**Hand-over after the visit: campus delivery firm**

A young firm that delivers parcels on university campuses wants a sidewalk delivery robot with four separately locked compartments, which recipients open by phone. We would build 30 a year to its order.

- **Load:** each compartment takes a standing parcel of 250 × 160 × 450 mm; 45 kg in all. A shut compartment resists a 400 N pull.
- **Paths:** 1.5 m/s loaded on the level. It climbs a 6 degree slope, and parks there even when power fails. Paving is up to 10 mm out of flat under the wheels, with lips of up to 20 mm. It must turn round on a 2 m path.
- **Size:** the van takes 600 mm wide, 1,150 long and 1,050 high, shut. Two people lift it in, so 68 kg empty.
- **Energy:** they keep their 24 V, 30 Ah pack (150 × 274 × 110 mm, 5 kg). It must last four hours, with at most 520 W drawn on a loaded climb. One person changes it with the robot on its wheels.
- **Their navigation kit:** a computer (130 × 130 × 52 mm, 45 W), a stereo camera with lenses 120 mm apart, and a laser scanner that needs a level, open view of 200 degrees.
- **Weather:** rain, and days of 40 °C in the shade.
- **People:** it stops when its front touches someone, and a passer-by can stop it by hand. With no power, staff can still push it and empty every compartment.

It is a middle-priced machine: they will pay for a sound drive, but not for show.

We are a sheet-metal and machine shop with two fitters. Thirty a year will not pay for steel moulds, and long hand-finishing would block the bench.

# The design

**What the hill and the kerb ask**

I expect about 78 kg empty, so 123 kg loaded. On 6 degrees, with a rolling resistance of 0.02, the tyres must push 123 × 9.81 × (0.105 + 0.02) = 150 N. On 310 mm tyres that is 11.6 N m at each of two driven wheels. The other hard case is a 20 mm lip met at full speed, which I estimate at 2.5 kN on each small front wheel.

**Turning round on a 2 m path**

Steered front wheels on a 607 mm wheelbase with 30 degrees of lock need a circle of about 2.9 m. Two driven wheels at the tail, turning at different speeds, spin the robot about the middle of their axle. The farthest point of the nose is then about 0.82 m away, so the circle is 1.64 m. The front runs on free casters.

One middle caster would always touch the ground, but the robot could tip over a line only 124 mm from the centre of mass (estimated 220 mm ahead of the axle). Two casters 250 mm apart move that line out to 179 mm.

**Keeping four wheels on warped paving**

Four wheels on a stiff frame would leave a drive wheel unloaded, so both casters sit on a milled 6061 rocker with a middle pivot. It tilts 4 degrees each way, which takes 250 × tan 4° = 17 mm of warp while both casters trail the same way. If they happen to point at each other it takes (250 − 84) × tan 4° = 11.6 mm, where 3 degrees would take only 8.7. The rocker's ends then meet the beam above, and the wide stance works.

The beam is 4 mm S355, folded with its lips down, 69 mm deep at the pivot, and welded to an end plate at each side. Four M10 bolts a side spread the blow over the chassis. At the pivot hole I estimate 345 MPa against a yield of 355. That is thin, so ground sensors slow the robot to 0.8 m/s before lips over 10 mm.

**Two gearboxes and a battery in 346 mm**

A 180 W motor gives 0.57 N m at 3,000 rpm. Two spur stages of 17 to 90 teeth give 28:1, so 0.57 × 28 × 0.92 = 14.7 N m at the wheel, a quarter above the need, and 40 N m at peak. A single stage would need a gear of 476 teeth. A self-locking worm would stop staff from pushing the robot.

At peak the last mesh carries 40 / 0.0675 = 593 N. On a 16 mm face of module 1.5 that is about 82 MPa at the tooth root, low for case-hardened 16MnCr5. A wheel load of 450 N stands 45 mm outside the outer bearing, and the inner one is 53 mm behind, so the outer bearing sees 450 × 98 / 53 = 830 N. A 6203 carries several times that. The 17 mm axle bends at 42 MPa.

Gear case, motor, brake and encoder reach 217 mm inward, so two in line would collide. The left module is the right one turned half round: one motor lies ahead of the axle and one behind, and the battery slides in below them.

**Getting a 450 mm parcel in from the kerb**

A drop-down door would be about 480 mm tall, hinged 358 mm up, and would hit the ground. A side-hung door 386 mm wide would stand in the path at leg height. I hinge the doors under the roof and take the body's shoulder up with them, so the open skin hangs above 0.9 m. The price is a sweep of about 400 mm beyond the side.

Each door is two 6061 ribs joined by printed battens and a liner, with formed skins bonded on. Two damped gas springs give 4.1 N m against 2.0 of weight when shut and 3.1 when open, so the door lifts itself once unlatched. Two slam latches hold each door. They sit on the bulkheads, so no cable crosses a moving joint.

**Folded metal inside, formed plastic outside**

A welded tube frame would still need sheets to close it. Folded 5052 does both jobs: 4 mm chassis sides, and a 3 mm deck, belly pan and bulkheads. Everything comes from the laser and the brake, with clinch nuts where a spanner can't reach.

The curved skins are 3 mm ASA, vacuum-formed and trimmed. Injection moulds are out at this volume, and laid-up glass fibre would cost the fitters days of sanding. Small shaped pieces are printed in PA12. Gear cases and rocker are milled from solid, since castings would need patterns.

Long plastic parts grow in the sun. Roof and belt are each clamped at one station and slide on shoulder screws at the others. The roof grows 1.9 mm toward the nose into a 3 mm gap.

**Seeing out and keeping water out**

The scanner hangs under the deck behind a level slot in the belt. The caster beam's end plates limit its view to 180 + 2 × atan(57 / 173) = 216 degrees. The camera looks through two windows above.

Twin-bead seals lie under the door seams and drain past the deck. The chassis itself is not watertight, because its rear plate has open slots. A shield behind them keeps spray off the motors, which are sealed to IP65. Motor controller, fuses, contactor and interface board stand in a walled tray about 150 mm above the pan.

The nose bay makes about 60 W. A filtered fan blows up past the computer and out through a louvre. I estimate 6.4 W/K through air and walls, so 9 K of rise.

**Stopping it, and moving it dead**

A spring-applied brake of 1 N m sits on each motor, where the gearing multiplies it: 2 × 28.03 / 0.155 = 362 N at the tyres, against 126 N of pull on the slope. There is a stop button at the nose and one at the tail. Either opens the contactor, the brake coils and the controller's torque input together. The tail's is a shallow make: with its plug and the bend of its lead it takes 38.5 of the 41 mm between skin and bulkhead, where one with a 40 mm body would not fit. Two posts back the skin beside it, and the tail lamp's cable carries its part of the stop loop.

Four key locks in the left side pull the latches by cable. A fifth key frees both brakes and opens the stop loop.

**Bought parts and cables**

Motors, brakes, encoders, bearings, tyres, caster wheels, latches, locks, gas springs and electronics are bought. The interface board is our own. Leads to the nose run under the deck, through a notch in the pan's wall and up one grommet.

**Building and opening it up**

Each drive is closed and greased on the bench, then bolted to its chassis side. The sides are joined by beam and tray, then come rocker, deck and body frame. Belt, wheels, pan and battery follow, then trays, roof, ends and doors.

For service, four screws free the rear plate and the battery slides out astern. Controller, fuses, contactor and board come up through hatches under the front trays.

**Check against the brief**

- Four locked compartments: met, with two latches to a door. Opening by phone is to be tested.
- Parcel: met. The tray's flat floor is about 280 × 170 mm, with 487 mm from its rim to the roof rail.
- Payload of 45 kg: met by the drive; the deck is to be load-tested.
- 400 N pull: at a lower corner, by the levers from the hinge, it puts 400 × 535 / 491 = 436 N on the latches, nearly all on one. The striker's 4.6 mm neck, 18 mm from the claw, then holds 7.8 N m only by its nut's preload. That has to be worked out, or the neck thickened; the latches and the door's skin are to be tested.
- Speed: met, 3,000 / 28.03 × π × 0.31 / 60 = 1.74 m/s, set to 1.7 against 1.5.
- 6 degree slope: met, climbing and parked.
- 10 mm out of flat: met. It takes 17 mm while both casters trail the same way, and 11.6 mm if they happen to point at each other.
- 20 mm lip: to be tested; the beam's pivot hole is the weak spot. Its 3 % in hand rests on an estimated load, so it needs a welded doubler, unless a worked-out load spares it.
- Turning on 2 m: met, 1.64 m.
- Size: met, 510 × 1,037 × 910 mm shut.
- Mass: missed. The parts add up to about 78 kg against 68, so two people need a ramp. 10 kg must come out. The 3 mm deck and bulkheads weigh about 9 kg, so 2 mm sheet there would save only 3; what drives, chassis and skins can spare has to be worked out.
- Four hours: 720 Wh at an estimated 160 W is 4.5 h; to be tested.
- 520 W: 150 N × 1.7 m/s through gears and motors is about 350 W, plus 100 for the rest; to be tested.
- Battery: fits, and is changed on the wheels.
- Navigation kit: fits. The beam's end plates leave the scanner 216 degrees, but the ground sensors dip 4 mm and the contact edge's thin lead 8.5 mm into the top of the 35 mm slot, so the open view is to be tested. The lead must be clipped higher, and the height of the scanner's beam checked against the sensors.
- Rain, and 40 °C: to be tested. I expect 49 °C in the nose bay in the shade. The sun on its skin has to be added, and the buyer asked what the computer stands.
- Stop on touch: missed. The contact edge runs round both corners, as one on the middle 240 mm would miss a leg at either side, but from full speed the brakes need 123 × 1.7² / (2 × 362) = 0.49 m. The scanner must slow the robot first. The speed allowed near people has to be worked out from the distance down the slope, 123 × 1.7² / (2 × (362 − 126)) = 0.75 m, plus what it rolls before the brakes bite. Both sums assume that the tail tyres grip, though braking unloads them; wet paving has to be reckoned in.
- Stop by hand: met, at the nose and at the tail, so that nobody has to get in front of it.
- Without power: met, by keys. But with the fifth key turned nothing holds it on a slope, so that key must only unlock a lever at the tail, which frees the brakes while it is held.
- Cost: not costed; parts and bench hours have to be. No steel moulds are needed, but the edges of eight door skins are rounded by hand, and whether that blocks the bench isn't shown.

**Open points**

None of these changes is in the model below yet.

- Release waits for: speed near people, brake lever, lower mass, striker neck, beam hole, scanner slot, heat in the sun, costing.
- It also waits for the tests named above.

design.py (build123d, millimetres) builds the pieces and their assembly, and ends with product, the parts list, where each made piece names the folder of its shop programs. Its other words: bodies: what moves as one, the first standing still; joins: how the copies of a body hold; joints: a tree, each at 0 in the pose drawn; stops: copies that meet at the end of a range; loops: pins that close a linkage; couples: gears, screws, belts and cables; rolls: how it runs on the floor; cables: drawn only; order: each copy with the way it comes from, and how far; show: about six seconds of the product at work; along: threaded on before the wire is fixed; carries: the load of its use; yearly: how many are made in a year; spec: the ratings, loads, sizes and flows of such a product; drives: what moves each axis; tools: tool points with their payload; tolerances: datums, sizes and fits that matter, by piece. Part 1 of 5:

FILE: design.py
"""Four-compartment sidewalk delivery robot: two geared drive wheels at the tail, two casters at the nose, gull-wing doors.

x runs across, y forward, z up; the origin lies on the floor under the drive axle.
"""

import math
from collections import defaultdict
from functools import cache

from build123d import *


SIDES = {1: "Right", -1: "Left"}
BOND = 0.1  # adhesive line under a plastic skin
CLEAR = {3: 3.4, 4: 4.5, 5: 5.5, 6: 6.6, 10: 11}  # clearance holes, ISO 273
PITCH = {3: 0.5, 4: 0.7, 5: 0.8, 6: 1, 12: 1.75}
TAP_DRILL = {3: 2.5, 4: 3.3, 5: 4.2, 6: 5}
CLINCH = {3: (4.2, 0, 0), 4: (5.4, 7.9, 2), 5: (6.4, 8.7, 2), 6: (8.7, 11, 4)}  # hole, body diameter, body height
RIVET_D, RIVET_HOLE = 4, 4.1
BEARINGS = {"6204": (20, 47, 14, 28.6), "6203": (17, 40, 12, 24.4), "6003": (17, 35, 10, 22.8), "6000": (10, 26, 8, 15.1),
            "6200": (10, 30, 9, 16.4)}  # bore, outside, width, inner ring
# Long plastic panels are clamped at one station, and slide at the others under shoulder screws
SLIDE_D, SLIDE_PLAY, SLIDE_THREAD, SLIDE_HEAD, SLIDE_SLOT = 6, 0.2, 7, (12, 2.5), (6.6, 13)


def tan(degrees):
    return math.tan(math.radians(degrees))


def polar(r, degrees):
    return Vector(r, 0).rotate(Axis.Z, degrees)


# ---- Skin
HEIGHT, HALF, WALL = 910, 250, 3
SIDE_R, WIDEST_Y = 6000, 35  # the sides are barrelled in plan
LEAN_Z, LEAN_R, SHOULDER_R = 640, 2000, 74  # above LEAN_Z they lean in toward the shoulder
TAIL_Y, TAIL_LEAN_Z, TAIL_LEAN_R, TAIL_EDGE_R, TAIL_CORNER_R = -203, 720, 4000, 38, 42
NOSE_Y, NOSE_Z, NOSE_LEAN, NOSE_EDGE_R = 806, 300, 10, 70
NOSE_BOW_R, NOSE_CORNER_R = 1500, 85  # plan of the nose
SKIN_FOOT, WALL_STEPS, SHOULDER_STEPS = 280, 38, 8  # sections of the loft
FALL, BELT_Z, CAP_Z = 3, 340, 838  # belt line and cap line fall toward the nose; their heights over the axle
BELT_DEPTH, BELT_FALL = 100, 5.7
BELT_LEAN, BELT_ROUND = (5, 0, 16), (52, 52, 112)  # how far side, tail and nose draw in: straight, and by their rounding
ARCH_R = 166
OPENING_HALF, OPENING_Y, OPENING_R = 180, (-161, 654), (8, 50)  # the chassis and casters pass through the belt
SLOT_Y, SLOT_Z, SLOT_END_R = 576, (245, 280), 25  # the slot's ends run out round
DRAINS, DRAIN_D = [(side * 110, 682) for side in SIDES], 8
SEAMS, GAP = (-160, 228, 616), 2
DOOR_Z, DOOR_X = 358, 135  # a door's lower edge; its upper edge on the roof
STRIP_H, STRIP_W = 15, 14
SHELL_GAP, SILL_GAP, ROOF_GAP = 0.8, 1.2, 3  # at 65 C the roof grows 1.9 toward the nose


def belt_line(y):
    return BELT_Z - y * tan(FALL)


def cap_line(y):
    return CAP_Z - y * tan(FALL)


def side_x(y, inset=0.0):
    """Half the width of the upright part of the body at y."""
    return HALF - SIDE_R + math.sqrt((SIDE_R - inset) ** 2 - (y - WIDEST_Y) ** 2)


def nose_y(z):
    return NOSE_Y - (z - NOSE_Z) * tan(NOSE_LEAN)


TAIL_CAP_Z, NOSE_CAP_Z = round(cap_line(SEAMS[0])), round(cap_line(SEAMS[2]))
SLOT_END_X = round(side_x(SLOT_Y)) + 2
DOORS = {"rear": (SEAMS[0] + GAP / 2, SEAMS[1] - GAP / 2), "front": (SEAMS[1] + GAP / 2, SEAMS[2] - GAP / 2)}

# ---- Chassis
CHASSIS_HALF, CHASSIS_Z, SHEET, SIDE_T, SIDE_BEND, THIN = 177, 47, 3, 4, 5, 2
REAR_Y, REAR_LEAN, FRONT_Y, FRONT_LEAN = -101, 11, 431, 24  # outer faces where they meet the underside
FLANGE_W, FLANGE_X, PANEL_HALF = 34, 155, 170
HORN_Y, HORN_Z = 662, 198  # the sides reach forward inside the belt to the caster beam
DECK_Z = 332
FLOOR_Z = DECK_Z + SHEET
INNER_X = CHASSIS_HALF - SIDE_T
PLATE_H, PLATE_SCREWS = 216, (16, 177)  # measured up the leaning rear plate
VENT_H, VENTS = 21, ((-100, 71), (0, 47), (100, 71))  # middle and length of each slot
PAN_SCREWS, PAN_WALL, PAN_WALL_SCREW, FRONT_FLANGE = (-50, 170, 380), 304, 100, (28, 152)  # the pan's wall keeps the casters' spray out
PAN_NOTCH, PAN_DRAINS = (76, 48), [(0, -80), (0, 400)]  # the leads to the nose pass the wall between the casters' tracks
WALL_SEAL, WALL_SEAL_Y = (284, 12, 10), 555
PORT = (372, 176)  # charge socket on the right; main switch on the left
PANEL_HOLE, PANEL_FLATS, FLATS_PLAY = 22.5, 20, 0.3  # double-D holes take the torque of keys, plug and stop button
# Keys on the left work without current. Each door has its own lock, on the far side from it or beyond its end
DOOR_LOCKS, DOOR_LOCK_Z, FREEWHEEL = {("front", -1): 185, ("rear", 1): 262, ("front", 1): 335, ("rear", -1): 405}, 112, (280, 168)
RELEASES, RELEASE_TURN = ("Door lock", "Freewheel housing"), 90
RELEASE_SHAFT, RELEASE_VANE, RELEASE_VANE_Z = 10, (8.5, 24), (-22, -16)
SHIELD_HALF, SHIELD_UP, SHIELD_GAP, SHIELD_WALL, SHIELD_RIM, SHIELD_BAY = 141, (110, 204), 9, 2, (4, 8), (56, 15)  # bay: half width and depth

# ---- Drive module; z is the axle, outboard from the inner face of the chassis side
TYRE_D, TRACK = 310, 436
AXLE_Z = TYRE_D / 2
WHEEL_MID = TRACK / 2 - INNER_X
PINION_TEETH, GEAR_TEETH, FIRST_MODULE, FINAL_MODULE, BACKLASH = 17, 90, 1, 1.5, 0.06
STAGE = GEAR_TEETH / PINION_TEETH
COUNTER_ANGLE, MOTOR_ANGLE = 80, -20
COUNTER = polar(FINAL_MODULE * (PINION_TEETH + GEAR_TEETH) / 2, COUNTER_ANGLE)
MOTOR = COUNTER + polar(FIRST_MODULE * (PINION_TEETH + GEAR_TEETH) / 2, MOTOR_ANGLE)
LOBES = ((Vector(), 72), (MOTOR, 44), (COUNTER, 49))  # the room inside the case
CASE_WALL, CASE_FLOOR, CASE_DEPTH, COVER_T = 8, 10, 48, 14
BOSS_D, BOSS_H, SHOULDER_D, RELIEF = 52, 16, 34, 0.5
SEAL_BORE, SEAL_D, SEAL_W = 28, 38, 7
CASE_SCREWS = [LOBES[k][0] + polar(LOBES[k][1] + CASE_WALL / 2, a) for k, a in ((0, 170), (0, 225), (0, 280), (0, 330), (1, -10), (1, 45), (2, 68), (2, 130))]
CASE_DOWELS = [LOBES[k][0] + polar(LOBES[k][1] + CASE_WALL / 2, a) for k, a in ((0, 252), (2, 99))]
CASE_TAP, DOWEL_D, DOWEL_L, DOWEL_DEPTH, DOWEL_PLAY, DOWEL_POSITION = 13, 4, 16, 9, 0.02, 0.03
MOUNT_HOLES = [polar(45, 45 + 90 * k) for k in range(4)]
GREASE_PORTS, GREASE_THREAD, GREASE_PLUG_L = {"Breather plug": COUNTER + polar(34, 110), "Drain plug": polar(60, -90)}, (10, 1), 10
MOTOR_D, MOTOR_L, MOTOR_PILOT, PILOT_H, MOTOR_SHAFT = 80, 105, 40, 2, 8
MOTOR_HOLES = [polar(28, 25 + 90 * k) for k in range(4)]
MOTOR_CBORE = (10, 5.5)
O_RING, O_RING_GROOVE, PLUG_RING = (66, 2), (2.7, 1.5), (10.2, 14, 1)  # bore and cord; width and depth; bore, outside, thickness
MOTOR_Z = -CASE_DEPTH - COVER_T
BRAKE_D, BRAKE_L, ENCODER_D, ENCODER_L = 76, 34, 44, 16
BRAKE_HOLES = [polar(32, 30 + 120 * k) for k in range(3)]
ENCODER_HOLES = [polar(18, 180 * k) for k in range(2)]
MOTOR_TORQUE, MOTOR_PEAK, MOTOR_RPM, GEARING_YIELD = 0.57, 1.55, 3000, 0.92
AXLE_D, AXLE_COLLAR, AXLE_END, HUB_SEAT, THREAD_RELIEF = 17, 24, 70, 16.97, (9.4, 3.5)
OUTPUT_FACE, OUTPUT_HUB, OUTPUT_HUB_D, OUTPUT_HOLES = (-29, -13), (-37, -6), 32, (6, 32, 41)  # holes: count, diameter, radius
FIRST_FACE, FIRST_SEAT, FIRST_HOLES = (-45, -33), 14, (6, 20, 27)
COUNTER_FACE, COUNTER_COLLAR = (-31, -11.5), 20
PINION_FACE, PINION_HUB, PINION_HUB_D, PINION_NECK = (-46, -32), (-59.5, -52.5), 17, 14.4  # the hob runs out in the neck
SET_SCREW_Z, SET_SCREW_L = sum(PINION_HUB) / 2, 5
KEY, SMALL_KEY, LONG_KEY, SHORT_KEY, PINION_KEY_L = 5, 2, 25, 10, 20
KEY_DEPTH, KEY_RISE = {KEY: 3, SMALL_KEY: 1.2}, {KEY: 2.3, SMALL_KEY: 1}  # in shaft and hub, DIN 6885
AXLE_KEYS, COUNTER_KEY, PINION_KEY = (-21.5, 31), -39.5, -45
PRESS, SEAT_PRESS, SEAT_PLAY, END_FLOAT, LEAD_IN = 0.03, 0.02, 0.02, 0.3, 0.5

# ---- Drive wheel
RIM_T, RIM_SEAT_R, RIM_HALF, RIM_R, RIM_BEND = 2.5, 101.5, 19, 109, 3  # 203 mm bead seat
RIM_BOLTS = [polar(40, 30 + 60 * k) for k in range(6)]
SNAP_HOLES, SNAP_D, SNAP_HOOK, SNAP_HOOK_W = [polar(72, 120 * k) for k in range(3)], 14, 0.8, 11
HOOK_ROOMS, HOOK_ROOM_D = [-hole for hole in SNAP_HOLES], 18  # they lie behind the other half's snap holes
HUB_FLANGE, HUB_FLANGE_T, HUB_PILOT, HUB_BARREL, HUB_END, CUT_PLAY = 98, 8, 40, 34, 52, 0.4
TYRE_SECTION = ((110, 19.4), (111.5, 22.5), (118, 26.5), (128, 28), (139, 27), (147, 23.5), (152, 16), (154.3, 8), (155, 0))  # radius, half width
TREAD_PITCHES, TREAD_DEPTH, TREAD_GROOVES, TREAD_GROOVE_W = 60, 3, (-11.5, 0, 11.5), 2.6
DISC_R, DISC_EDGE, DISC_CROWN, DISC_T = 110, 25.5, 37, 2.5  # from the middle of the wheel

# ---- Caster; the origin lies on the floor under the swivel
CASTER_X, CASTER_Y, TRAIL, CASTER_D, CASTER_W, CASTER_RIM_D = 125, 607, 42, 150, 45, 104
FORK_TOP, FORK_INSIDE, FORK_CROWN, FORK_BELLY, FORK_TIP_R, CROWN_T = 168, 54, (-22, 25), (35, 124), 15, 10
CASTER_HUB_W, CASTER_HUB_D, SLEEVE_D, SLEEVE_BORE = 44, 40, 15, 10.2
STEM_D, STEM_HEAD, STEM_HEAD_H, STEM_FLATS, STEM_END = 19.98, 30, 6, 27, 257
STEM_SLEEVE, STEM_SLEEVE_BORE = 26, 20.2
STEM_WASHER = (12.2, 6)  # bore and thickness; through it the nut clamps both inner rings

# ---- Rocker: it carries both casters on a middle pivot, so that all four wheels bear on ground that is warped by 11 mm, even while the casters point at each other
ROCKER_Z, ROCKER_R, ROCKER_BORE, ROCKER_POCKET, ROCKER_POCKET_X, ROCKER_POCKET_R = (174, 234), 31, 41, (70, 48), 57, 10
ROCK, ROCK_Z, BUSH, BUSH_FLANGE, JOURNAL_PLAY, PIVOT_BORE = 4, 211, (20, 23, 20), (30, 1.5), 0.04, 12.2  # bush: bore, outside, length
BEAM_Z = round(ROCK_Z + Vector(CASTER_X + ROCKER_R, ROCKER_Z[1] - ROCK_Z).rotate(Axis.Z, ROCK).Y, 2)  # its underside stops the rocker's ends
BEAM_W, BEAM_LIP, BEAM_BEND, BEAM_HOLE, BEAM_HALF = 110, 69, 8, 42, INNER_X - SHEET
BEAM_BELLY, BEAM_LIP_END = 80, 40  # the length over which a lip has its full depth, and its depth at the end plates
BEAM_END, BEAM_END_NOTCH = [(500, 189), (668, 189), (668, 304), (551, 304)], (607, 258, 40)  # corners; middle, floor and width of the notch
BEAM_BOLTS = [(528, 212), (638, 212), (568, 286), (645, 286)]

# ---- Body frame and doors
BULKHEADS = {"Rear": (DOORS["rear"][0], 1), "Middle": (SEAMS[1] + SHEET / 2, -1), "Front": (DOORS["front"][1], -1)}  # back face, and the way its flanges point
BAYS = {"rear": (DOORS["rear"][0] + SHEET, SEAMS[1] - SHEET / 2), "front": (SEAMS[1] + SHEET / 2, DOORS["front"][1] - SHEET)}  # between the bulkheads
BAY_L, BAY_MID = BAYS["rear"][1] - BAYS["rear"][0], {door: sum(ends) / 2 for door, ends in BAYS.items()}
# Each end of a bay has a hinge, a rib, a latch and a seal on either side: its door, its bulkhead, and the way into the bay.
JAMBS = {"Tail": ("rear", "Rear", 1), "Rear middle": ("rear", "Middle", -1), "Front middle": ("front", "Middle", 1), "Nose": ("front", "Front", -1)}
BULKHEAD_INSET, FOOT_X, FOOT_W, FOOT_HOLE, TAB_HALF, TAB_W, TAB_HOLE, NOTCH_HALF = 9, (125, 205), 34, 22, 50, 30, 20, 68
POST_L, POST_FOOT, POST_FOOT_T, POST_D, POST_TAP = 40.9, 30, 3, 12, 12
RAIL_TOP = HEIGHT - WALL - BOND - POST_L
RAIL_NECK, RAIL_HALF, RAIL_RIVET_X, RAIL_SET_BACK = 60, 124, 32, 66
SPINE_Z, SPINE_FLANGE, SPINE_RIVETS, SPINE_RIVET_X = (346, 850), 23, (380, 525, 670, 815), 13
TAIL_POSTS = [(s * 150, z) for z in (470, 690) for s in SIDES]
ROOF_POSTS = [(s * 40, y + k * 110) for y in BAY_MID.values() for k in (-1, 1) for s in SIDES]
ROOF_CLAMP_Y = BAY_MID["rear"] + 110
NOSE_FIXINGS, BRACKET_W, BRACKET_FOOT, BRACKET_STEP, BRACKET_LEG, BRACKET_X = (470, 585), 50, (175, 200), 22, 32, 186
SPLICE_W, SPLICE_X, SPLICE_LAP, SPLICE_BACK, SPLICE_PLAY = {"tail": 40, "nose": 80}, {"tail": (120, -120), "nose": (0,)}, 20, 6, 0.5
CLEATS, CLEAT_X, CLEAT_W = {"rear": (-137, 24), "middle": (207.5, 40), "front": (593, 46)}, 196, 40  # y of the screw, and height
BUMPER_Y, BUMPER_Z, BUMPER_WALL, BUMPER_FLANGE, BUMPER_BOSS = 672, SLOT_Z[1] + 1, 4, 34, 13
BUMPER_FIXINGS = [(40, 778, 90), (140, 768, 75), (193, 684, 5)]  # x, y, and the way of the rib behind the wall
HINGE_X, HINGE_Z, DOOR_SWING, HINGE_L, HINGE_BARREL, HINGE_SHAFT = 90, 893, 100, 30, 24, 10
HINGE_HOLES, HINGE_FLANGE_T, LEAF_HOLES, LEAF_T, VANE, VANE_Z = (22, 62), 5, (0, 20), 6, (9, 24), (8, 18)
LEAF_ANGLE = -90 - DOOR_SWING / 2
BATTEN_T, BATTEN_H, BATTEN_FIN, BATTEN_END, BATTEN_Z = 2.5, 40, 20, 22, (386, 618)
LINER_LAP, LINER_X, LINER_TOP_Z, LUG_W, LUG_T = 25, 146, 890, 16, 12
RIB_T, RIB_DEPTH, RIB_X, RIB_Z, GOOSENECK_R, ELBOW, RIB_HUB_R, RIB_BOSS = 6, 18, 146, 372, 54, -112, 10, 24
GLUE, PAD_W, PAD_PLACES = 1, 5, (-150, -50, 50, 150)  # pads on battens and liners keep a 1 mm line of polyurethane under the door skins
PEG_D, PEG_IN, PEG_SEAT, SHOULDER_PEG_X = 7.5, 0.9, (8, 1.2), 153  # pegs set the skins on them; seat: diameter and depth
RIB_INSET = WALL + GLUE + BATTEN_T + 1
PIVOT, STRIKER_AT = Vector(HINGE_X, HINGE_Z), Vector(200, 402)
STRIKER_D, STRIKER_L, STRIKER_BASE, STRIKER_FLATS, STRIKER_THREAD, STRIKER_RELIEF = 8, 22.5, (14, 3), 12, 16, (4.6, 2)
LATCH_T, CLAW_T, CLAW_PIVOT, CLAW_LIFT, LATCH_HOLES, OVERTRAVEL = 24, 4, -30, 30, ((-52, -16), (-52, 16)), 1.3  # a striker can go so far past shut, while the seals give
# A gas spring at each rib: together they give 4.1 N m against 2.0 of weight when shut, and 4.1 against 3.1 when open. They lift the door in 3 seconds
STRUT_TOP, STRUT_L, STRUT_STROKE = Vector(144, 812), 365, 150
STRUT_D, STRUT_ROD, STRUT_PISTON, STRUT_GLAND, STRUT_EYE, STRUT_BUSH = 12, 4, (10, 10), 12, (8.2, 14, 6), (8, 5.2)  # eye: bore, outside, width
STRUT_OPEN = PIVOT + (STRUT_TOP - PIVOT).rotate(Axis.Z, DOOR_SWING)
STRUT_FOOT = Vector(STRUT_TOP.X, round(STRUT_OPEN.Y - math.sqrt(STRUT_L ** 2 - (STRUT_TOP.X - STRUT_OPEN.X) ** 2), 2))
SEAL_HALF, SEAL_LIP, SEAL_WALL, SEAL_GRIP, SEAL_X, SEAL_PRESS = 8, 4, 2, 7, 108, 0.5
LIP_T, LIP_FOOT, LIP_LAP, LIP_PRESS, DOOR_LIP_L = 1.5, 12, 4, 0.3, SEAMS[1] - SEAMS[0] - 2 * SEAL_HALF
DECK_GAP, DECK_SEAL, DECK_SQUEEZE = 4, (14, 8), 1.5  # the sponge's overhang is squeezed by 27 %
ROOF_HALF, ROOF_L = DOOR_X - GAP / 2, SEAMS[2] - SEAMS[0] + GAP - 2 * ROOF_GAP
TRAY_X, TRAY_L, TRAY_H, TRAY_T, TRAY_R, TRAY_DRAFT = (12, 208), 306, 40, 2.5, (24, 10), 5
TRAY_HOLES = [(x, k * 123) for x in (-56, 14) for k in (-1, 1)]
HATCH_X, HATCH_L, HATCH_R = (36, 140), 228, 8  # under each tray: the drives at the rear; at the front, every screw and plug on the electronics tray
GASKET, GASKET_T, GASKET_FITTED = (172, 280), 2, 1.4


def jamb_y(jamb, inward=0.0):
    door, _, way = JAMBS[jamb]
    return BAYS[door][way < 0] + way * inward


# ---- Power and control
BATTERY, BATTERY_Y, BATTERY_PLAY = (150, 274, 110), (-50, 224), (1, 0.6)  # it lies lengthwise, between the gear cases; play at each side and above
PAD, PAD_T, PAD_FITTED, BATTERY_STOP = (90, 30), 5, 3.5, (44, (62, 92), 4)  # stop: width, heights, wall
PAN_TOP = CHASSIS_Z + SHEET
STRAP_Y, STRAP_FOOT, STRAP_HOLE, STRAP_TAB, STRAP_FIXINGS = 30, 24, 15, (100, 44), (55, 200)
STRAP_TOP = PAN_TOP + BATTERY[2] + BATTERY_PLAY[1] + THIN
MOUNTS, MOUNT_D, MOUNT_H = [(y, 232) for y in (330, 456)], 15, 15
SHELF_Z, SHELF_Y, SHELF_HALF, SHELF_WALL = 196, (296, 490), INNER_X - MOUNT_H, 50
SHELF_WAYS = {"power": (7, 335), "controls": (0, 445)}  # grommets for what comes up from under the tray
BOARD, BOARD_AT, BOARD_T, STANDOFF_L = (170, 96), (88, 399), 1.6, 10
BOARD_HOLES = [(i * (BOARD[0] / 2 - 5), j * (BOARD[1] / 2 - 5)) for i in (-1, 1) for j in (-1, 1)] + [(0, j * (BOARD[1] / 2 - 5)) for j in (-1, 1)]
# No plug fits another kind of socket: each door has its own number of ways, and stop loop, contactor, brakes and lamps their own families.
DOOR_SOCKETS = {"right rear door": (-58, 8), "left rear door": (-24, 9), "left front door": (22, 10), "right front door": (57, 11)}  # place and ways
BOARD_PLUGS = {"supply": (-64, -38), "stop": (-47, -38), "contactor": (-31, -38), "right brake": (-14, -38), "left brake": (14, -38), "nose light": (30, -38),
               "tail light": (46, -38), "drive": (64, -38), "computer": (52, 0), "converter": (-77, -25), "edge": (77, -22),
               **{name: (x, 38) for name, (x, _) in DOOR_SOCKETS.items()}}
SENSOR_FACE, SENSOR_HALF, SENSOR_Z, SENSOR_FOOT = 712, 100, (640, 756), 24
CAMERA_Z, CAMERA_BASE, LENS_D, WINDOW_D, WINDOW_T = 732, 120, 22, 36, 2
RANGER, RANGER_LENS = (40, 20, 14), 10  # two look at the ground through the scanner's slot, and one astern through the middle slot of the rear plate
RANGER_AT, RANGER_DIP = (90, 757, 292), 35  # the ground is seen from 0.1 to 1.8 m ahead of the nose
EDGE_END, EDGE_Z, EDGE_T = 718, (283, 296), 8  # the contact edge is the foremost thing; it runs round both corners, back to this y
STOP_NECK_L, STOP_HEAD = {"Stop button": 35, "Tail stop button": 10}, 10
STOP_Z, STOP_D, STOP_NECK, STOP_RING, STOP_RING_Z = 675, 40, 30, 49, (20, 32)  # the port squeezes the ring by 32 %
NOSE_PORTS = [*((s * CAMERA_BASE / 2, CAMERA_Z, LENS_D + 3) for s in SIDES), (0, STOP_Z, STOP_D + 3)]
LATCH_LEAD_X, LATCH_PULL_X, PULL_BEND, PULL_LANE, PULL_PAIR, BATTERY_LANE = 95, 70, 25, 31, 4.4, (91, -82)
GROMMET_SIZES = {"Trunk grommet": (36, 31, SHEET), "Latch grommet": (14, 4, SHEET), "Tray grommet": (36, 31, THIN)}  # hole, bore, sheet
GROMMETS = {"Trunk grommet": [(0, 648)], "Latch grommet": [(s * x, jamb_y(jamb, LATCH_T / 2)) for s in SIDES for jamb in JAMBS for x in (LATCH_LEAD_X, LATCH_PULL_X)]}
GRILLE_SLOT, GRILLE_PITCH = 5, 9
FAN_BORE, SPEAKER_BORE, FAN_AT, SPEAKER_AT = 57, 40, (-110, 705), (110, 705)
# The fan draws air through a filter under the deck and blows it up past the computer; it leaves by a louvre in the nose
FILTER_W, FILTER_GUARD_T, FILTER_LEDGE, FILTER_CBORE, FILTER_MAT_T, FILTER_WALL, FILTER_PLAY = 62, 5, (1, 2.5), 8.2, 5, 1.2, 0.2  # ledge: width, and depth under the deck
FILTER_BARB, FILTER_ARM_W, FILTER_RIM_Z, FILTER_CELLS, FILTER_CELL = 0.7, 10, 0.5, 5, 10.5
LOUVRE_PORT, LOUVRE_Z, LOUVRE_PLAY = (210, 50, 5), 565, 0.4  # width, height and corner radius of its opening in the shell
LOUVRE_T, LOUVRE_LAP, LOUVRE_DEPTH, LOUVRE_TOP, LOUVRE_CELLS, LOUVRE_CELL = 2, 12, 40, 620, 3, 66
BLADES, BLADE_PITCH, BLADE_H, BLADE_DEPTH, BLADE_SLOPE = 3, 11, 2.5, 14, 35
PANEL_THREAD, PANEL_THREAD_L, PANEL_NUT = (22, 1.5), 14, (27, 5)
PANEL_BODY_L = {"Stop button": 40, "Tail stop button": 20, "Main switch": 46, "Charge socket": 32, **dict.fromkeys(RELEASES, 50)}
LAMP_L, LAMP_H, LAMP_T = {"tail": 380, "nose": 250}, 10, 2
PLUG, TRUNK_PITCH, TRUNK_START, LATCH_LANE, TAIL_LANE = (8, 8, 10), 7, 474, 24, 56
LAMP_LANE, AERIAL_LANE = 38, 20
RISERS = {TAIL_LANE: (700, 820), LAMP_LANE: (660,), AERIAL_LANE: (740,)}  # heights of the clips on the front bulkhead
HOLDERS = {"Cable clip": (18, 4.4, 14), "Trunk saddle": (34, 26, 28)}  # from the base to the cable, bore, and width of the base

# ======== Skin
def plan(half, tail, nose, tail_r, nose_r, wall):
    """The outline seen from above: a straight tail, barrelled sides, a bowed nose and four round corners."""
    side, side_r, bow, bow_r = Vector(half - SIDE_R + wall, WIDEST_Y), SIDE_R - wall, Vector(0, nose - NOSE_BOW_R + wall), NOSE_BOW_R - wall
    rear = Vector(side.X + math.sqrt((side_r - tail_r) ** 2 - (tail + tail_r - WIDEST_Y) ** 2), tail + tail_r)
    a, b, span = side_r - nose_r, bow_r - nose_r, (bow - side).length
    along, way = (a * a - b * b + span * span) / (2 * span), (bow - side) / span
    front = side + way * along + Vector(-way.Y, way.X) * math.sqrt(a * a - along * along)

    def corner(centre, r, start, end):
        return [centre + v.normalized() * r for v in (start, start.normalized() + end.normalized(), end)]

    back, fore = corner(rear, tail_r, Vector(0, -1), rear - side), corner(front, nose_r, front - side, front - bow)
    right = [back, [back[2], Vector(half, WIDEST_Y), fore[0]], fore]
    left = [[Vector(-p.X, p.Y) for p in arc[::-1]] for arc in right[::-1]]
    arcs = [*right, [fore[2], Vector(0, nose), left[0][0]], *left]
    return Wire([Edge.make_line(left[2][2], back[0]), *(Edge.make_three_point_arc(*arc) for arc in arcs)])


def leaning(z, out, start, big, small, wall):
    """How far an upright wall stands out at z, where it leans in on a big radius from start and turns into the roof on a small one."""
    centre = HEIGHT - small
    if z <= start:
        return out - wall
    if z <= centre + (small - wall) * (centre - start) / (big - small):
        return out - big + math.sqrt((big - wall) ** 2 - (z - start) ** 2)
    return out - big + math.sqrt((big - small) ** 2 - (centre - start) ** 2) + math.sqrt(max((small - wall) ** 2 - (z - centre) ** 2, 0))


def body_section(z, wall):
    half = leaning(z, HALF, LEAN_Z, LEAN_R, SHOULDER_R, wall)
    tail = -leaning(z, -TAIL_Y, TAIL_LEAN_Z, TAIL_LEAN_R, TAIL_EDGE_R, wall)
    centre, lean, r = HEIGHT - NOSE_EDGE_R, math.radians(NOSE_LEAN), NOSE_EDGE_R - wall
    nose = nose_y(z) - wall / math.cos(lean)
    if z > centre + r * math.sin(lean):
        nose = nose_y(centre) - NOSE_EDGE_R / math.cos(lean) + math.sqrt(max(r * r - (z - centre) ** 2, 0))
    upright = math.sqrt(max(1 - (max(z - HEIGHT + SHOULDER_R, 0) / (SHOULDER_R - wall)) ** 2, 0))  # the corners tighten toward the roof
    corners = ((corner - wall) * upright + corner / 2 * (1 - upright) for corner in (TAIL_CORNER_R, NOSE_CORNER_R))
    return Pos(0, 0, z) * plan(half, tail, nose, *corners, wall * upright)


@cache
def body_form(wall=0.0):
    """The body above the belt as one solid; with a wall, the room inside it."""
    shoulder = HEIGHT - SHOULDER_R
    levels = [SKIN_FOOT + (shoulder - SKIN_FOOT) * k / WALL_STEPS for k in range(WALL_STEPS)]
    levels += [shoulder + polar(SHOULDER_R - wall, 90 * k / SHOULDER_STEPS).Y for k in range(SHOULDER_STEPS + 1)]
    return Solid.make_loft([body_section(z, wall) for z in levels])


@cache
def belt_form(wall=0.0):
    """The belt as one solid, from a little above its rim to its underside; with a wall, the room inside it."""
    sections = []
    for turn in range(-10, 91, 10):
        depth, tuck = polar(1, turn).Y, (1 - polar(1, turn).X) * (turn > 0)
        skin = wall * (1 + 0.09 * polar(1, 2 * max(turn, 0)).Y)  # keeps the wall even round the ellipse
        side, tail, nose = (lean * depth + skin * (1 - tuck) + rounding * tuck for lean, rounding in zip(BELT_LEAN, BELT_ROUND))
        fall = FALL + (BELT_FALL - FALL) * depth
        slant = 1 / polar(1, fall).X
        corners = ((corner - wall) * (1 - tuck) + corner * below * tuck for corner, below in ((TAIL_CORNER_R, 0.5), (NOSE_CORNER_R, 0.7)))
        outline = plan(HALF - side, (TAIL_Y + tail) * slant, (NOSE_Y - nose) * slant, *corners, wall * (1 - tuck))
        sections.append(Pos(0, 0, BELT_Z - (BELT_DEPTH - skin) * depth + wall * (turn < 0)) * Rot(-fall, 0, 0) * outline)
    return Solid.make_loft(sections)


def zone(corners, x0=-2 * HALF, x1=2 * HALF):
    """What lies behind an outline of (y, z) seen from the side, between two x."""
    return Solid.extrude(Face(Wire.make_polygon([(x0, y, z) for y, z in corners])), (x1 - x0, 0, 0))


def band(y0, y1, low, high, x0=-2 * HALF, x1=2 * HALF):
    """A zone from y0 to y1 between two heights, each a number or a line."""
    z = lambda level, y: level(y) if callable(level) else level
    return zone([(y0, z(low, y0)), (y1, z(low, y1)), (y1, z(high, y1)), (y0, z(high, y0))], x0, x1)


@cache
def body_skin():
    """The hollow body, open below; shells, caps and doors are cut from it."""
    outer, inner = (body_form(wall).faces().sort_by(Axis.Z) for wall in (0.0, WALL))
    return Solid(Shell([*outer[1:], *inner[1:], Face(outer[0].outer_wire(), [inner[0].outer_wire()])])).fix()


def skin_piece(region):
    with BuildPart() as piece:
        add(body_skin())
        add(region, mode=Mode.INTERSECT)
    return piece.part


def shell_foot(y):
    return belt_line(y) + SHELL_GAP


@cache
def make_tail_shell():
    with BuildPart() as shell:
        add(skin_piece(band(TAIL_Y - 9, SEAMS[0] - GAP / 2, shell_foot, TAIL_CAP_Z - STRIP_H - 2 * BOND)))
        panel_holes(HOME, [TAIL_STOP_AT])
    return shell.part


@cache
def make_nose_shell():
    with BuildPart() as shell:
        add(skin_piece(band(SEAMS[2] + GAP / 2, NOSE_Y + 9, shell_foot, NOSE_CAP_Z - STRIP_H - 2 * BOND)))
        with BuildSketch(Plane.XZ.offset(-SENSOR_FACE)):  # camera, stop button and louvre ports
            for x, z, d in NOSE_PORTS:
                with Locations((x, z)):
                    Circle(d / 2)
            with Locations((0, LOUVRE_Z)):
                RectangleRounded(*LOUVRE_PORT)
        extrude(amount=SENSOR_FACE - NOSE_Y, mode=Mode.SUBTRACT)
    return shell.part


def bowed(corners, width, x=0.0):
    """An outline of (y, z) that follows the nose's bow at the louvre, over a width about x."""
    centre, angle = Axis((0, nose_y(LOUVRE_Z) - NOSE_BOW_R, 0), UP), math.degrees(2 * HALF / NOSE_BOW_R)
    with BuildPart(mode=Mode.PRIVATE) as swept:
        revolve((Plane.YZ * outline_of(corners)).rotate(centre, -angle / 2), centre, angle)
        add(band(0, NOSE_Y, 0, HEIGHT, x - width / 2, x + width / 2), mode=Mode.INTERSECT)
    return swept.part


@cache
def make_louvre():
    # The nose bay's air outlet. Its spigot fills the shell's port, and its flange is primed and bonded behind it all round with polyurethane
    # Blades shed the rain; what is driven past them meets the back wall, which the air comes over, and runs out down the floor
    width, high, r = LOUVRE_PORT
    low, skin, cell_pitch = LOUVRE_Z - high / 2, WALL / polar(1, NOSE_LEAN).X + BOND, LOUVRE_CELL + LOUVRE_T
    sill, back = low + LOUVRE_T, LOUVRE_DEPTH + LOUVRE_T
    head = sill + (BLADES + 1) * BLADE_PITCH - BLADE_H
    face = lambda z, inward: (nose_y(z) - inward, z)
    slope = lambda z, inward: face(z + inward / (1 / tan(BLADE_SLOPE) - tan(NOSE_LEAN)), inward)  # up a blade that begins on the skin at z
    with BuildPart() as louvre:
        with BuildSketch(Plane.XZ.offset(-SENSOR_FACE)), Locations((0, LOUVRE_Z)):
            RectangleRounded(width - 2 * LOUVRE_PLAY, high - 2 * LOUVRE_PLAY, r - LOUVRE_PLAY)
        extrude(amount=SENSOR_FACE - NOSE_Y)
        add(bowed([face(low, 0), face(LOUVRE_TOP, 0), face(LOUVRE_TOP, skin + 1), face(low, skin + 1)], width), mode=Mode.INTERSECT)
        foot = low - LOUVRE_LAP
        add(bowed([face(foot, skin), face(LOUVRE_TOP, skin), face(LOUVRE_TOP, skin + LOUVRE_T), face(foot, skin + LOUVRE_T)], width + 2 * LOUVRE_LAP))
        add(bowed([slope(sill - BLADE_H, skin + 1), face(LOUVRE_TOP, skin + 1), face(LOUVRE_TOP, back), slope(sill - BLADE_H, back)], LOUVRE_CELLS * cell_pitch + LOUVRE_T))
        way = [slope(sill, -1), slope(head, -1), slope(head, skin + LOUVRE_T), face(LOUVRE_TOP + 1, skin + LOUVRE_T), face(LOUVRE_TOP + 1, LOUVRE_DEPTH), slope(sill, LOUVRE_DEPTH)]
        add([bowed(way, LOUVRE_CELL, (k - (LOUVRE_CELLS - 1) / 2) * cell_pitch) for k in range(LOUVRE_CELLS)], mode=Mode.SUBTRACT)
        for z in (sill + (k + 1) * BLADE_PITCH for k in range(BLADES)):
            add(bowed([slope(z - BLADE_H, 0), slope(z, 0), slope(z, BLADE_DEPTH), slope(z - BLADE_H, BLADE_DEPTH)], LOUVRE_CELLS * cell_pitch))
    return louvre.part


@cache
def make_camera_window():
    # Bonded behind a port of the nose
    with BuildPart() as window:
        Cylinder(WINDOW_D / 2, WINDOW_T, align=(Align.CENTER, Align.CENTER, Align.MIN))
    return window.part


@cache
def make_tail_cap():
    return skin_piece(band(TAIL_Y - 9, SEAMS[0] - GAP / 2, TAIL_CAP_Z, HEIGHT + 9))


@cache
def make_nose_cap():
    return skin_piece(band(SEAMS[2] + GAP / 2, NOSE_Y, NOSE_CAP_Z, HEIGHT + 9))


def panel_seats(door):
    """The floors of the two seats for the battens' pegs in a right panel, with z inward."""
    return [Location(Plane((side_x(BAY_MID[door], WALL - PEG_SEAT[1]), BAY_MID[door], z), z_dir=(-1, 0, 0))) for z in BATTEN_Z]


def shoulder_seat(door):
    """The floor of the seat for the liner's peg in a right shoulder; it is cut square to the sloping edge."""
    return Pos(SHOULDER_PEG_X, BAY_MID[door], HEIGHT - WALL + PEG_SEAT[1]) * Rot(180 - FALL, 0, 0)


def door_skin(region, seats, side):
    # Its edges are rounded by hand
    with BuildPart() as skin:
        add(skin_piece(region))
        with Locations(*seats):
            Cylinder(PEG_SEAT[0] / 2, WALL, align=(Align.CENTER, Align.CENTER, Align.MIN), mode=Mode.SUBTRACT)
        if side < 0:
            mirror(about=Plane.YZ, mode=Mode.REPLACE)
    return skin.part


@cache
def make_door_panel(door, side):
    return door_skin(band(*DOORS[door], DOOR_Z, lambda y: cap_line(y) - BOND, DOOR_X, HALF + 9), panel_seats(door), side)


@cache
def make_door_shoulder(door, side):
    return door_skin(band(*DOORS[door], cap_line, HEIGHT + 9, DOOR_X + GAP / 2, HALF + 9), [shoulder_seat(door)], side)


@cache
def make_roof():
    with BuildPart() as roof:
        Box(2 * ROOF_HALF, ROOF_L, WALL, align=(Align.CENTER, Align.CENTER, Align.MIN))
    return roof.part


@cache
def make_belt():
    with BuildPart() as belt:
        add(belt_form())
        add(band(TAIL_Y - 9, NOSE_Y + 9, 0, belt_line), mode=Mode.INTERSECT)
        add(belt_form(WALL), mode=Mode.SUBTRACT)
        with BuildSketch(Plane(Rot(-FALL, 0, 0))) as opening:
            with Locations((0, sum(OPENING_Y) / 2)):
                Rectangle(2 * OPENING_HALF, OPENING_Y[1] - OPENING_Y[0])
            for end, r in zip((0, -1), OPENING_R):
                fillet(opening.vertices().group_by(Axis.Y)[end], r)
        extrude(amount=BELT_Z, mode=Mode.SUBTRACT)
        with Locations((0, 0, AXLE_Z)):  # wheel arches
            Cylinder(ARCH_R, 3 * HALF, rotation=(0, 90, 0), mode=Mode.SUBTRACT)
        with BuildSketch(Plane.XY.offset(SLOT_Z[0])):  # the scanner's slot
            with Locations((0, SLOT_Y)):
                Rectangle(2 * HALF, HALF, align=(Align.CENTER, Align.MIN))
            with Locations(*((side * SLOT_END_X, SLOT_Y) for side in SIDES)):
                Circle(SLOT_END_R)
        extrude(amount=SLOT_Z[1] - SLOT_Z[0], mode=Mode.SUBTRACT)
        with Locations(*DRAINS):
            Cylinder(DRAIN_D / 2, 2 * SLOT_Z[0], mode=Mode.SUBTRACT)
    return belt.part


@cache
def make_sill(side):
    """The wedge under the doors."""
    ends = DOORS["rear"][0] - GAP + SILL_GAP, DOORS["front"][1] + GAP - SILL_GAP
    with BuildPart() as sill:
        with BuildSketch(Plane.XY.offset(SKIN_FOOT)):
            with BuildLine():
                for wall in (0, WALL):
                    ThreePointArc(*((side * side_x(y, wall), y) for y in (ends[0], WIDEST_Y, ends[1])))
                for y in ends:
                    Line(*((side * side_x(y, wall), y) for wall in (0, WALL)))
            make_face()
        extrude(amount=DOOR_Z - GAP - SKIN_FOOT, dir=(0, 0, 1))
        add(band(TAIL_Y, NOSE_Y, 0, lambda y: belt_line(y) + BOND), mode=Mode.SUBTRACT)
    return sill.part


def strip_z(end):
    return {"tail": TAIL_CAP_Z, "nose": NOSE_CAP_Z}[end] - BOND - STRIP_H


def strip_back(end):
    """The straight inner face of a light strip, which carries the lamps."""
    return TAIL_Y + STRIP_W + 2 if end == "tail" else round(nose_y(NOSE_CAP_Z)) - 2 * STRIP_W


@cache
def make_light_strip(end):
    """A light guide of opal acrylic between shell and cap; it stands on z = 0."""
    seam, way = (SEAMS[0] - GAP / 2, -1) if end == "tail" else (SEAMS[2] + GAP / 2, 1)
    z = strip_z(end) + STRIP_H / 2
    outline = Face(Pos(0, 0, -z) * body_section(z, 0))
    width = side_x(seam) - HALF + leaning(z, HALF, LEAN_Z, LEAN_R, SHOULDER_R, 0) - STRIP_W - 4
    with BuildPart() as strip:
        with BuildSketch():
            add(outline)
            with Locations((0, seam + way * HALF)):
                Rectangle(3 * HALF, 2 * HALF, mode=Mode.INTERSECT)
            with Locations((0, strip_back(end) - way * HALF)):
                RectangleRounded(2 * width, 2 * HALF, 22 if end == "tail" else 60, mode=Mode.SUBTRACT)
            with BuildSketch(mode=Mode.SUBTRACT):  # its ends are as thin as the skin where the seam's seal passes
                add(Face(Pos(0, 0, -z) * body_section(z, WALL)))
                with Locations((0, seam)):
                    Rectangle(3 * HALF, 2 * SEAL_HALF, mode=Mode.INTERSECT)
        extrude(amount=STRIP_H)
    return strip.part


@cache
def make_splice(end):
    # Straddles the light strip with play for a thick sheet, and laps shell and cap from inside
    low, back, way = strip_z(end), strip_back(end), -1 if end == "tail" else 1
    with BuildPart() as splice:
        add(band(back - way * SPLICE_BACK, back + way * HALF, low - SPLICE_LAP, low + STRIP_H + SPLICE_LAP, -SPLICE_W[end] / 2, SPLICE_W[end] / 2))
        add(band(back - way * (LAMP_T + 0.5), back + way * HALF, low - SPLICE_PLAY, low + STRIP_H + SPLICE_PLAY), mode=Mode.SUBTRACT)
        add(body_form(WALL + BOND), mode=Mode.INTERSECT)
    return splice.part


@cache
def make_cleat(end, side):
    # Bonded inside the belt, where it also backs the sill; a screw from the deck goes into its insert
    (y, high), x = CLEATS[end], CLEAT_X
    with BuildPart() as cleat:
        add(band(y - CLEAT_W / 2, y + CLEAT_W / 2, DECK_Z - high, DECK_Z, x - 12, HALF))
        add(band(y - CLEAT_W, y + CLEAT_W, 0, DECK_Z - 14, 0, x + 12), mode=Mode.SUBTRACT)
        with BuildPart(mode=Mode.INTERSECT):
            add(belt_form(WALL + BOND))
            if belt_line(y) < DECK_Z:  # above the rim it follows the sill, with a relief under their joint
                add(band(y - CLEAT_W, y + CLEAT_W, 0, lambda y: belt_line(y) - 3), mode=Mode.INTERSECT)
                with BuildPart():
                    with Locations((HALF - SIDE_R, WIDEST_Y, DECK_Z)):
                        Cylinder(SIDE_R - WALL - BOND, high * 2)
                    add(band(y - CLEAT_W, y + CLEAT_W, lambda y: belt_line(y) + BOND, DECK_Z + 1, 0, HALF), mode=Mode.INTERSECT)
                add(band(y - CLEAT_W, y + CLEAT_W, lambda y: belt_line(y) - 6, DECK_Z + 1, 0, side_x(y + CLEAT_W / 2, WALL + 2)))
        with Locations((x, y, DECK_Z)):
            Hole(3, 11)
        if side < 0:
            mirror(about=Plane.YZ, mode=Mode.REPLACE)
    return cleat.part


def deck_outline(inset=0.0):
    return Face(Pos(0, 0, -FLOOR_Z) * body_section(FLOOR_Z, WALL + DECK_GAP + inset))


@cache
def make_bumper(side):
    # Hangs from the deck, and is bonded behind the belt all round the nose, above the scanner's slot. It also holds a ground sensor
    ranger, width = UNITS["Ground sensor"][0], RANGER[0] + 4
    hanger = (ranger * Pos(0, RANGER[1] / 2 + 2, -SHEET / 2)).position
    with BuildPart() as bumper:
        extrude(Pos(0, 0, BUMPER_Z) * deck_outline(), DECK_Z - BUMPER_Z, dir=UP)
        with BuildPart():
            add(band(BUMPER_Y - 9, NOSE_Y + 9, BUMPER_Z, lambda y: belt_line(y) - 1, -9, HALF))
            add(belt_form(WALL + BOND), mode=Mode.INTERSECT)
        with BuildPart(mode=Mode.SUBTRACT):  # the room behind the wall, less bosses and ribs
            extrude(Pos(0, 0, BUMPER_Z - 1) * deck_outline(BUMPER_WALL), DECK_Z - BUMPER_WALL - BUMPER_Z + 1, dir=UP)
            extrude(Pos(0, 0, BUMPER_Z) * deck_outline(BUMPER_FLANGE), DECK_Z - BUMPER_Z + 1, dir=UP)
            for x, y, way in BUMPER_FIXINGS:
                with Locations(Pos(x, y, DECK_Z) * Rot(0, 0, way)):
                    Cylinder(BUMPER_BOSS / 2, 28, mode=Mode.SUBTRACT)
                    reach = BUMPER_FLANGE / 2
                    rib = outline_of([(-reach, 0), (-reach, -BUMPER_WALL), (reach / 2, BUMPER_Z - DECK_Z), (reach, BUMPER_Z - DECK_Z), (reach, 0)])
                    add(Solid.extrude(Plane.XZ.offset(-BUMPER_WALL / 2) * rib, (0, -BUMPER_WALL, 0)), mode=Mode.SUBTRACT)
        add(band(BUMPER_Y, NOSE_Y + 9, 0, DECK_Z + 9, GAP / 2, HALF), mode=Mode.INTERSECT)
        with Locations(ranger * Pos(0, 1.5, 0)):
            Box(width, RANGER[1] + 3, SHEET, align=(Align.CENTER, Align.CENTER, Align.MAX))
        with Locations(hanger):
            Box(width, SHEET, DECK_Z - 1 - hanger.Z, align=(Align.CENTER, Align.CENTER, Align.MIN))
        pierce(HOME, unit_screws("Ground sensor"), CLEAR[4], SHEET + 1)
        with Locations(*((x, y, DECK_Z) for x, y, _ in BUMPER_FIXINGS)):
            Hole(3, 11)
        if side < 0:
            mirror(about=Plane.YZ, mode=Mode.REPLACE)
    return bumper.part


# ======== Places
UP, DOWN, AHEAD, ASTERN = Vector(0, 0, 1), Vector(0, 0, -1), Vector(0, 1, 0), Vector(0, -1, 0)
HOME = Location()


def spot(x, y, z, way=UP):
    """Where a screw's head bears, with z out of the work."""
    return Location(Plane((x, y, z), z_dir=way))


def upright(x, y, z, way):
    """A frame whose z lies level, along way, and whose y points up."""
    return Location(Plane((x, y, z), x_dir=UP.cross(Vector(way)), z_dir=way))


def behind(spots, grip):
    """The same holes seen from the other side of the work."""
    return [place * Pos(0, 0, -grip) * Rot(180, 0, 0) for place in spots]


def ends_of(frame, reach):
    """Two places on a frame's z that look away from each other."""
    return [frame * Rot(turn, 0, 0) * Pos(0, 0, reach) for turn in (0, 180)]


def on(frame, points, z=0.0, turned=False):
    return [frame * Pos(*tuple(p)[:2], z) * Rot(180 * turned, 0, 0) for p in points]

def rear_face(up, inward=0.0):
    """(y, z) at a distance up the leaning rear plate and inward from its face."""
    return Vector(REAR_Y, CHASSIS_Z) + polar(up, 90 + REAR_LEAN) + polar(inward, REAR_LEAN)


def front_face(up, inward=0.0):
    return Vector(FRONT_Y, CHASSIS_Z) + polar(up, 90 - FRONT_LEAN) + polar(inward, 180 - FRONT_LEAN)


FRONT_FACE_Y = BULKHEADS["Front"][0]
SHELF_TOP = SHELF_Z + THIN
SIDE_AT = {side: Location(Plane.YZ.offset(side * CHASSIS_HALF)) for side in SIDES}
PLATE_AT = Location(Plane((0, *tuple(rear_face(0, SHEET))[:2]), x_dir=(1, 0, 0), z_dir=(0, *tuple(polar(-1, REAR_LEAN))[:2])))
PAN_AT, DECK_AT, RAIL_AT, SHELF_AT = (Pos(0, 0, z) for z in (CHASSIS_Z, DECK_Z, RAIL_TOP - SHEET, SHELF_Z))
BEAM_AT, STRAP_AT = Pos(0, CASTER_Y, BEAM_Z + SIDE_T) * Rot(0, 180, 0), Pos(0, 0, PAN_TOP)
ROCKER_AT, ROCK_AT = Pos(0, CASTER_Y, 0), upright(0, CASTER_Y, ROCK_Z, AHEAD)
SENSOR_AT = Pos(0, FRONT_FACE_Y, 0)
BULKHEAD_AT = {name: upright(0, y, 0, way * AHEAD) for name, (y, way) in BULKHEADS.items()}
SPINE_L = (DOORS["front"][1] - DOORS["rear"][0] - 3 * SHEET) / 2
SPINE_AT = [upright(-THIN / 2, y, 0, (1, 0, 0)) for y in (DOORS["rear"][0] + SHEET, SEAMS[1] + SHEET / 2)]
DRIVE_AT = {side: upright(side * INNER_X, 0, AXLE_Z, (side, 0, 0)) for side in SIDES}
CASTER_AT = {side: Pos(side * CASTER_X, CASTER_Y, 0) for side in SIDES}
BOARD_FRAME = Pos(*BOARD_AT, SHELF_TOP + STANDOFF_L - THIN) * Rot(0, 0, 90)

# Bought boxes: where each stands, its size, the spacing of its M4 holes, and the sheet that it is screwed to.
UNITS = {
    "Motor controller": (Pos(-88, 355, SHELF_TOP) * Rot(0, 0, 90), (100, 124, 28), (84, 84), THIN),
    "Main fuse": (Pos(-124, 446, SHELF_TOP) * Rot(0, 0, 90), (76, 30, 28), (64, 0), THIN),
    "Contactor": (Pos(-84, 446, SHELF_TOP) * Rot(0, 0, 90), (76, 44, 56), (64, 0), THIN),
    "Control fuse": (Pos(-48, 446, SHELF_TOP) * Rot(0, 0, 90), (60, 22, 22), (48, 0), THIN),
    "Converter": (upright(84, FRONT_FACE_Y, 395, AHEAD), (84, 52, 26), (70, 38), SHEET),
    "Inertial unit": (upright(-100, FRONT_FACE_Y, 395, AHEAD), (36, 36, 14), (24, 0), SHEET),
    "Ground sensor": (upright(*RANGER_AT, AHEAD) * Rot(RANGER_DIP, 0, 0), RANGER, (28, 0), SHEET),
    "Rear sensor": (PLATE_AT * Pos(0, PLATE_SCREWS[1], -SHIELD_BAY[1]), RANGER, (28, 0), SHEET),
    "Scanner": (Pos(0, 725, DECK_Z) * Rot(0, 180, 0), (60, 60, DECK_Z - SLOT_Z[1]), (40, 40), SHEET),
    "Fan": (Pos(*FAN_AT, FLOOR_Z), (60, 60, 20), (50, 50), SHEET),
    "Speaker": (Pos(*SPEAKER_AT, FLOOR_Z), (56, 56, 22), (44, 44), SHEET),
    "Computer": (upright(-102, FRONT_FACE_Y, 495, AHEAD), (130, 130, 52), (100, 100), SHEET),
    "Router": (upright(92, FRONT_FACE_Y, 495, AHEAD), (100, 84, 28), (80, 0), SHEET),
    "Camera": (upright(0, SENSOR_FACE - THIN, CAMERA_Z, ASTERN), (160, 30, 30), (50, 0), THIN),
    "Antenna": (Pos(0, 400, RAIL_TOP), (84, 84, 16), (60, 0), SHEET),
}
UNIT_TAP, UNIT_FOOT = 9, (14, 3)  # those on the electronics tray have a foot at each end, which is screwed from above
SHELF_UNITS = [name for name, (place, *_) in UNITS.items() if place.position.Z == SHELF_TOP]
BULKHEAD_UNITS = ("Computer", "Router", "Converter", "Inertial unit")


def unit_holes(name):
    a, b = UNITS[name][2]
    return sorted({(i * a / 2, j * b / 2) for i in (-1, 1) for j in (-1, 1)})


def unit_screws(*names):
    return [place for name in names for place in on(UNITS[name][0], unit_holes(name), -UNITS[name][3], True)]


SHELF_SCREWS = [place for name in SHELF_UNITS for place in on(UNITS[name][0], unit_holes(name), UNIT_FOOT[1])]


def foot_y(name, reach=FOOT_HOLE):
    return BULKHEADS[name][0] + BULKHEADS[name][1] * reach


def plate_screws(side):
    return on(PLATE_AT, [(side * FLANGE_X, up) for up in PLATE_SCREWS], SHEET)


def pan_screws(side):
    wall = spot(side * FLANGE_X, *tuple(front_face(PAN_WALL_SCREW))[:2], (0, *tuple(polar(1, -FRONT_LEAN))[:2]))
    return [*(spot(side * FLANGE_X, y, CHASSIS_Z, DOWN) for y in PAN_SCREWS), wall]


def body_bolts(side):
    return [spot(side * FLANGE_X, foot_y(name), FLOOR_Z + SHEET) for name in BULKHEADS]


def deck_screw(side):
    return [spot(side * FLANGE_X, HORN_Y - FOOT_HOLE, FLOOR_Z)]


def beam_bolts(side):
    return [spot(side * CHASSIS_HALF, y, z, (side, 0, 0)) for y, z in BEAM_BOLTS]


def mount_screws(side):
    return [spot(side * CHASSIS_HALF, y, z, (side, 0, 0)) for y, z in MOUNTS]


def strut_foot(jamb, side):
    return spot(side * STRUT_FOOT.X, jamb_y(jamb), STRUT_FOOT.Y, JAMBS[jamb][2] * AHEAD)


def both(spots):
    return [place for side in SIDES for place in spots(side)]


def hinge_at(jamb, side):
    """On the bulkhead, with z into the bay."""
    return upright(side * HINGE_X, jamb_y(jamb), HINGE_Z, JAMBS[jamb][2] * AHEAD)


def latch_at(jamb, side):
    return upright(side * STRIKER_AT.X, jamb_y(jamb, LATCH_T / 2), STRIKER_AT.Y, side * ASTERN)


def window_at(side):
    """Inside the nose, behind a camera port, with z inward."""
    x, bow = side * CAMERA_BASE / 2, NOSE_BOW_R - WALL
    y = nose_y(CAMERA_Z) - WALL / polar(1, NOSE_LEAN).X - bow + math.sqrt(bow ** 2 - x ** 2)
    return spot(x, y, CAMERA_Z, (-x / bow, -1, -tan(NOSE_LEAN))) * Pos(0, 0, BOND)


STRAP_SPAN = BATTERY[0] / 2 + BATTERY_PLAY[0]
STRAP_SCREWS = [spot(side * (STRAP_SPAN + THIN + STRAP_HOLE), y, CHASSIS_Z, DOWN) for y in STRAP_FIXINGS for side in SIDES]
BUMPER_SCREWS = {side: [spot(side * x, y, FLOOR_Z) for x, y, _ in BUMPER_FIXINGS] for side in SIDES}
CLEAT_SCREWS = {(end, side): spot(side * CLEAT_X, y, FLOOR_Z + SHEET) for end, (y, _) in CLEATS.items() for side in SIDES}
BELT_CLAMPS, BELT_SLIDES = ([place for (end, _), place in CLEAT_SCREWS.items() if end in ends] for ends in (("middle",), ("rear", "front")))
RAIL_RIVETS = [spot(side * RAIL_RIVET_X, foot_y(name, TAB_HOLE), RAIL_TOP) for name in BULKHEADS for side in SIDES]
SPINE_JOINTS = {name: [spot(SPINE_RIVET_X, y - way * THIN * (name == "Middle"), z, way * ASTERN) for z in SPINE_RIVETS] for name, (y, way) in BULKHEADS.items()}
TAIL_SCREWS = [spot(x, DOORS["rear"][0] + SHEET, z, AHEAD) for x, z in [*TAIL_POSTS, *((side * 40, STOP_Z) for side in SIDES)]]  # the last two back the skin beside the stop button
NOSE_SCREWS = [spot(side * BRACKET_X, FRONT_FACE_Y - SHEET, z, ASTERN) for z in NOSE_FIXINGS for side in SIDES]
ROOF_CLAMPS = [spot(x, y, RAIL_TOP - SHEET, DOWN) for x, y in ROOF_POSTS if y == ROOF_CLAMP_Y]
ROOF_SLIDES = [spot(x, y, RAIL_TOP - SHEET, DOWN) for x, y in ROOF_POSTS if y != ROOF_CLAMP_Y]
SENSOR_SCREWS = [spot(side * (SENSOR_HALF + STRAP_HOLE), FRONT_FACE_Y - SHEET, z, ASTERN) for z in (SENSOR_Z[0] + 20, SENSOR_Z[1] - 20) for side in SIDES]
LATCH_SCREWS = {jamb: [spot(side * (STRIKER_AT.X + x), jamb_y(jamb, LATCH_T), STRIKER_AT.Y + z, way * AHEAD) for side in SIDES for x, z in LATCH_HOLES]
                for jamb, (*_, way) in JAMBS.items()}
HINGE_SCREWS = {jamb: [hinge_at(jamb, side) * Pos(0, -drop, HINGE_FLANGE_T) for side in SIDES for drop in HINGE_HOLES] for jamb in JAMBS}
STRUT_FEET = {jamb: [strut_foot(jamb, side) for side in SIDES] for jamb in JAMBS}
BOLTED = {"Rear": "Tail", "Middle": "Rear middle", "Front": "Nose"}  # the middle bulkhead's bolts hold the hinges, latches and gas springs of both its faces
TRAY_AT = [Pos(side * sum(TRAY_X) / 2, y, FLOOR_Z + GASKET_FITTED) * Rot(0, 0, 90 * (1 - side)) for side in SIDES for y in BAY_MID.values()]
TRAY_SCREWS = [place for tray in TRAY_AT for place in on(tray, TRAY_HOLES, TRAY_T)]
FILTER_AT = spot(*FAN_AT, DECK_Z, DOWN)
STOP_AT = upright(0, SENSOR_FACE, STOP_Z, AHEAD)
TAIL_STOP_AT = upright(0, TAIL_Y, STOP_Z, ASTERN)
PORT_AT = {side: upright(side * CHASSIS_HALF, *PORT, (side, 0, 0)) for side in SIDES}
LOCK_AT = {door: upright(-CHASSIS_HALF, y, DOOR_LOCK_Z, (-1, 0, 0)) for door, y in DOOR_LOCKS.items()}
FREEWHEEL_AT = upright(-CHASSIS_HALF, *FREEWHEEL, (-1, 0, 0))


# ======== Sheet metal
def flange(a, b, height, t, r, angle=90):
    """A bend and its leg, folded up from the edge a to b of a sheet that lies on z = 0, to its left. Height runs to the outside corner."""
    a, b, centre = Vector(a), Vector(b), Vector(0, r + t)
    leg = polar(height - (r + t) * tan(angle / 2), angle)
    inner, outer = ([centre + polar(radius, turn - 90) for turn in (0, angle / 2, angle)] for radius in (r, r + t))
    rim = [outer[2], outer[2] + leg, inner[2] + leg, inner[2]]
    outline = Wire([Edge.make_three_point_arc(*inner), Edge.make_line(inner[0], outer[0]), Edge.make_three_point_arc(*outer), *map(Edge.make_line, rim, rim[1:])])
    return Solid.extrude(Plane(a, x_dir=(b - a).cross(UP), z_dir=a - b) * Face(outline), b - a)


def folded(points, t):
    """The section of a strip that is bent on a radius of its thickness; the metal lies left of the points."""
    points = [Vector(p) for p in points]
    lefts = [UP.cross((b - a).normalized()) for a, b in zip(points, points[1:])]
    pairs = list(zip([lefts[0], *lefts], [*lefts, lefts[-1]]))
    others = [p + (u + v) * t / (1 + u.dot(v)) for p, (u, v) in zip(points, pairs)]
    face = Face(Wire.make_polygon(points + others[::-1]))
    for p, q, (u, v) in list(zip(points, others, pairs))[1:-1]:
        for corner, r in zip((p, q), (2 * t, t) if u.cross(v).Z > 0 else (t, 2 * t)):
            face = face.fillet_2d(r, [face.vertices().sort_by_distance(corner)[0]])
    return face


def pierce(frame, spots, d, reach=9):
    """Holes at places of the product, in the piece that is being built and will stand at frame."""
    with Locations(*(frame.inverse() * place for place in spots)):
        Cylinder(d / 2, 2 * reach, mode=Mode.SUBTRACT)


@cache
def slide_slot(reach):
    with BuildPart() as slot:
        with BuildSketch():
            SlotOverall(*SLIDE_SLOT[::-1], rotation=90)
        extrude(amount=reach, both=True)
    return slot.part


def slide_slots(frame, spots, reach=9):
    """Upright slots, long in y, for shoulder screws."""
    add([frame.inverse() * Pos(place.position) * slide_slot(reach) for place in spots], mode=Mode.SUBTRACT)
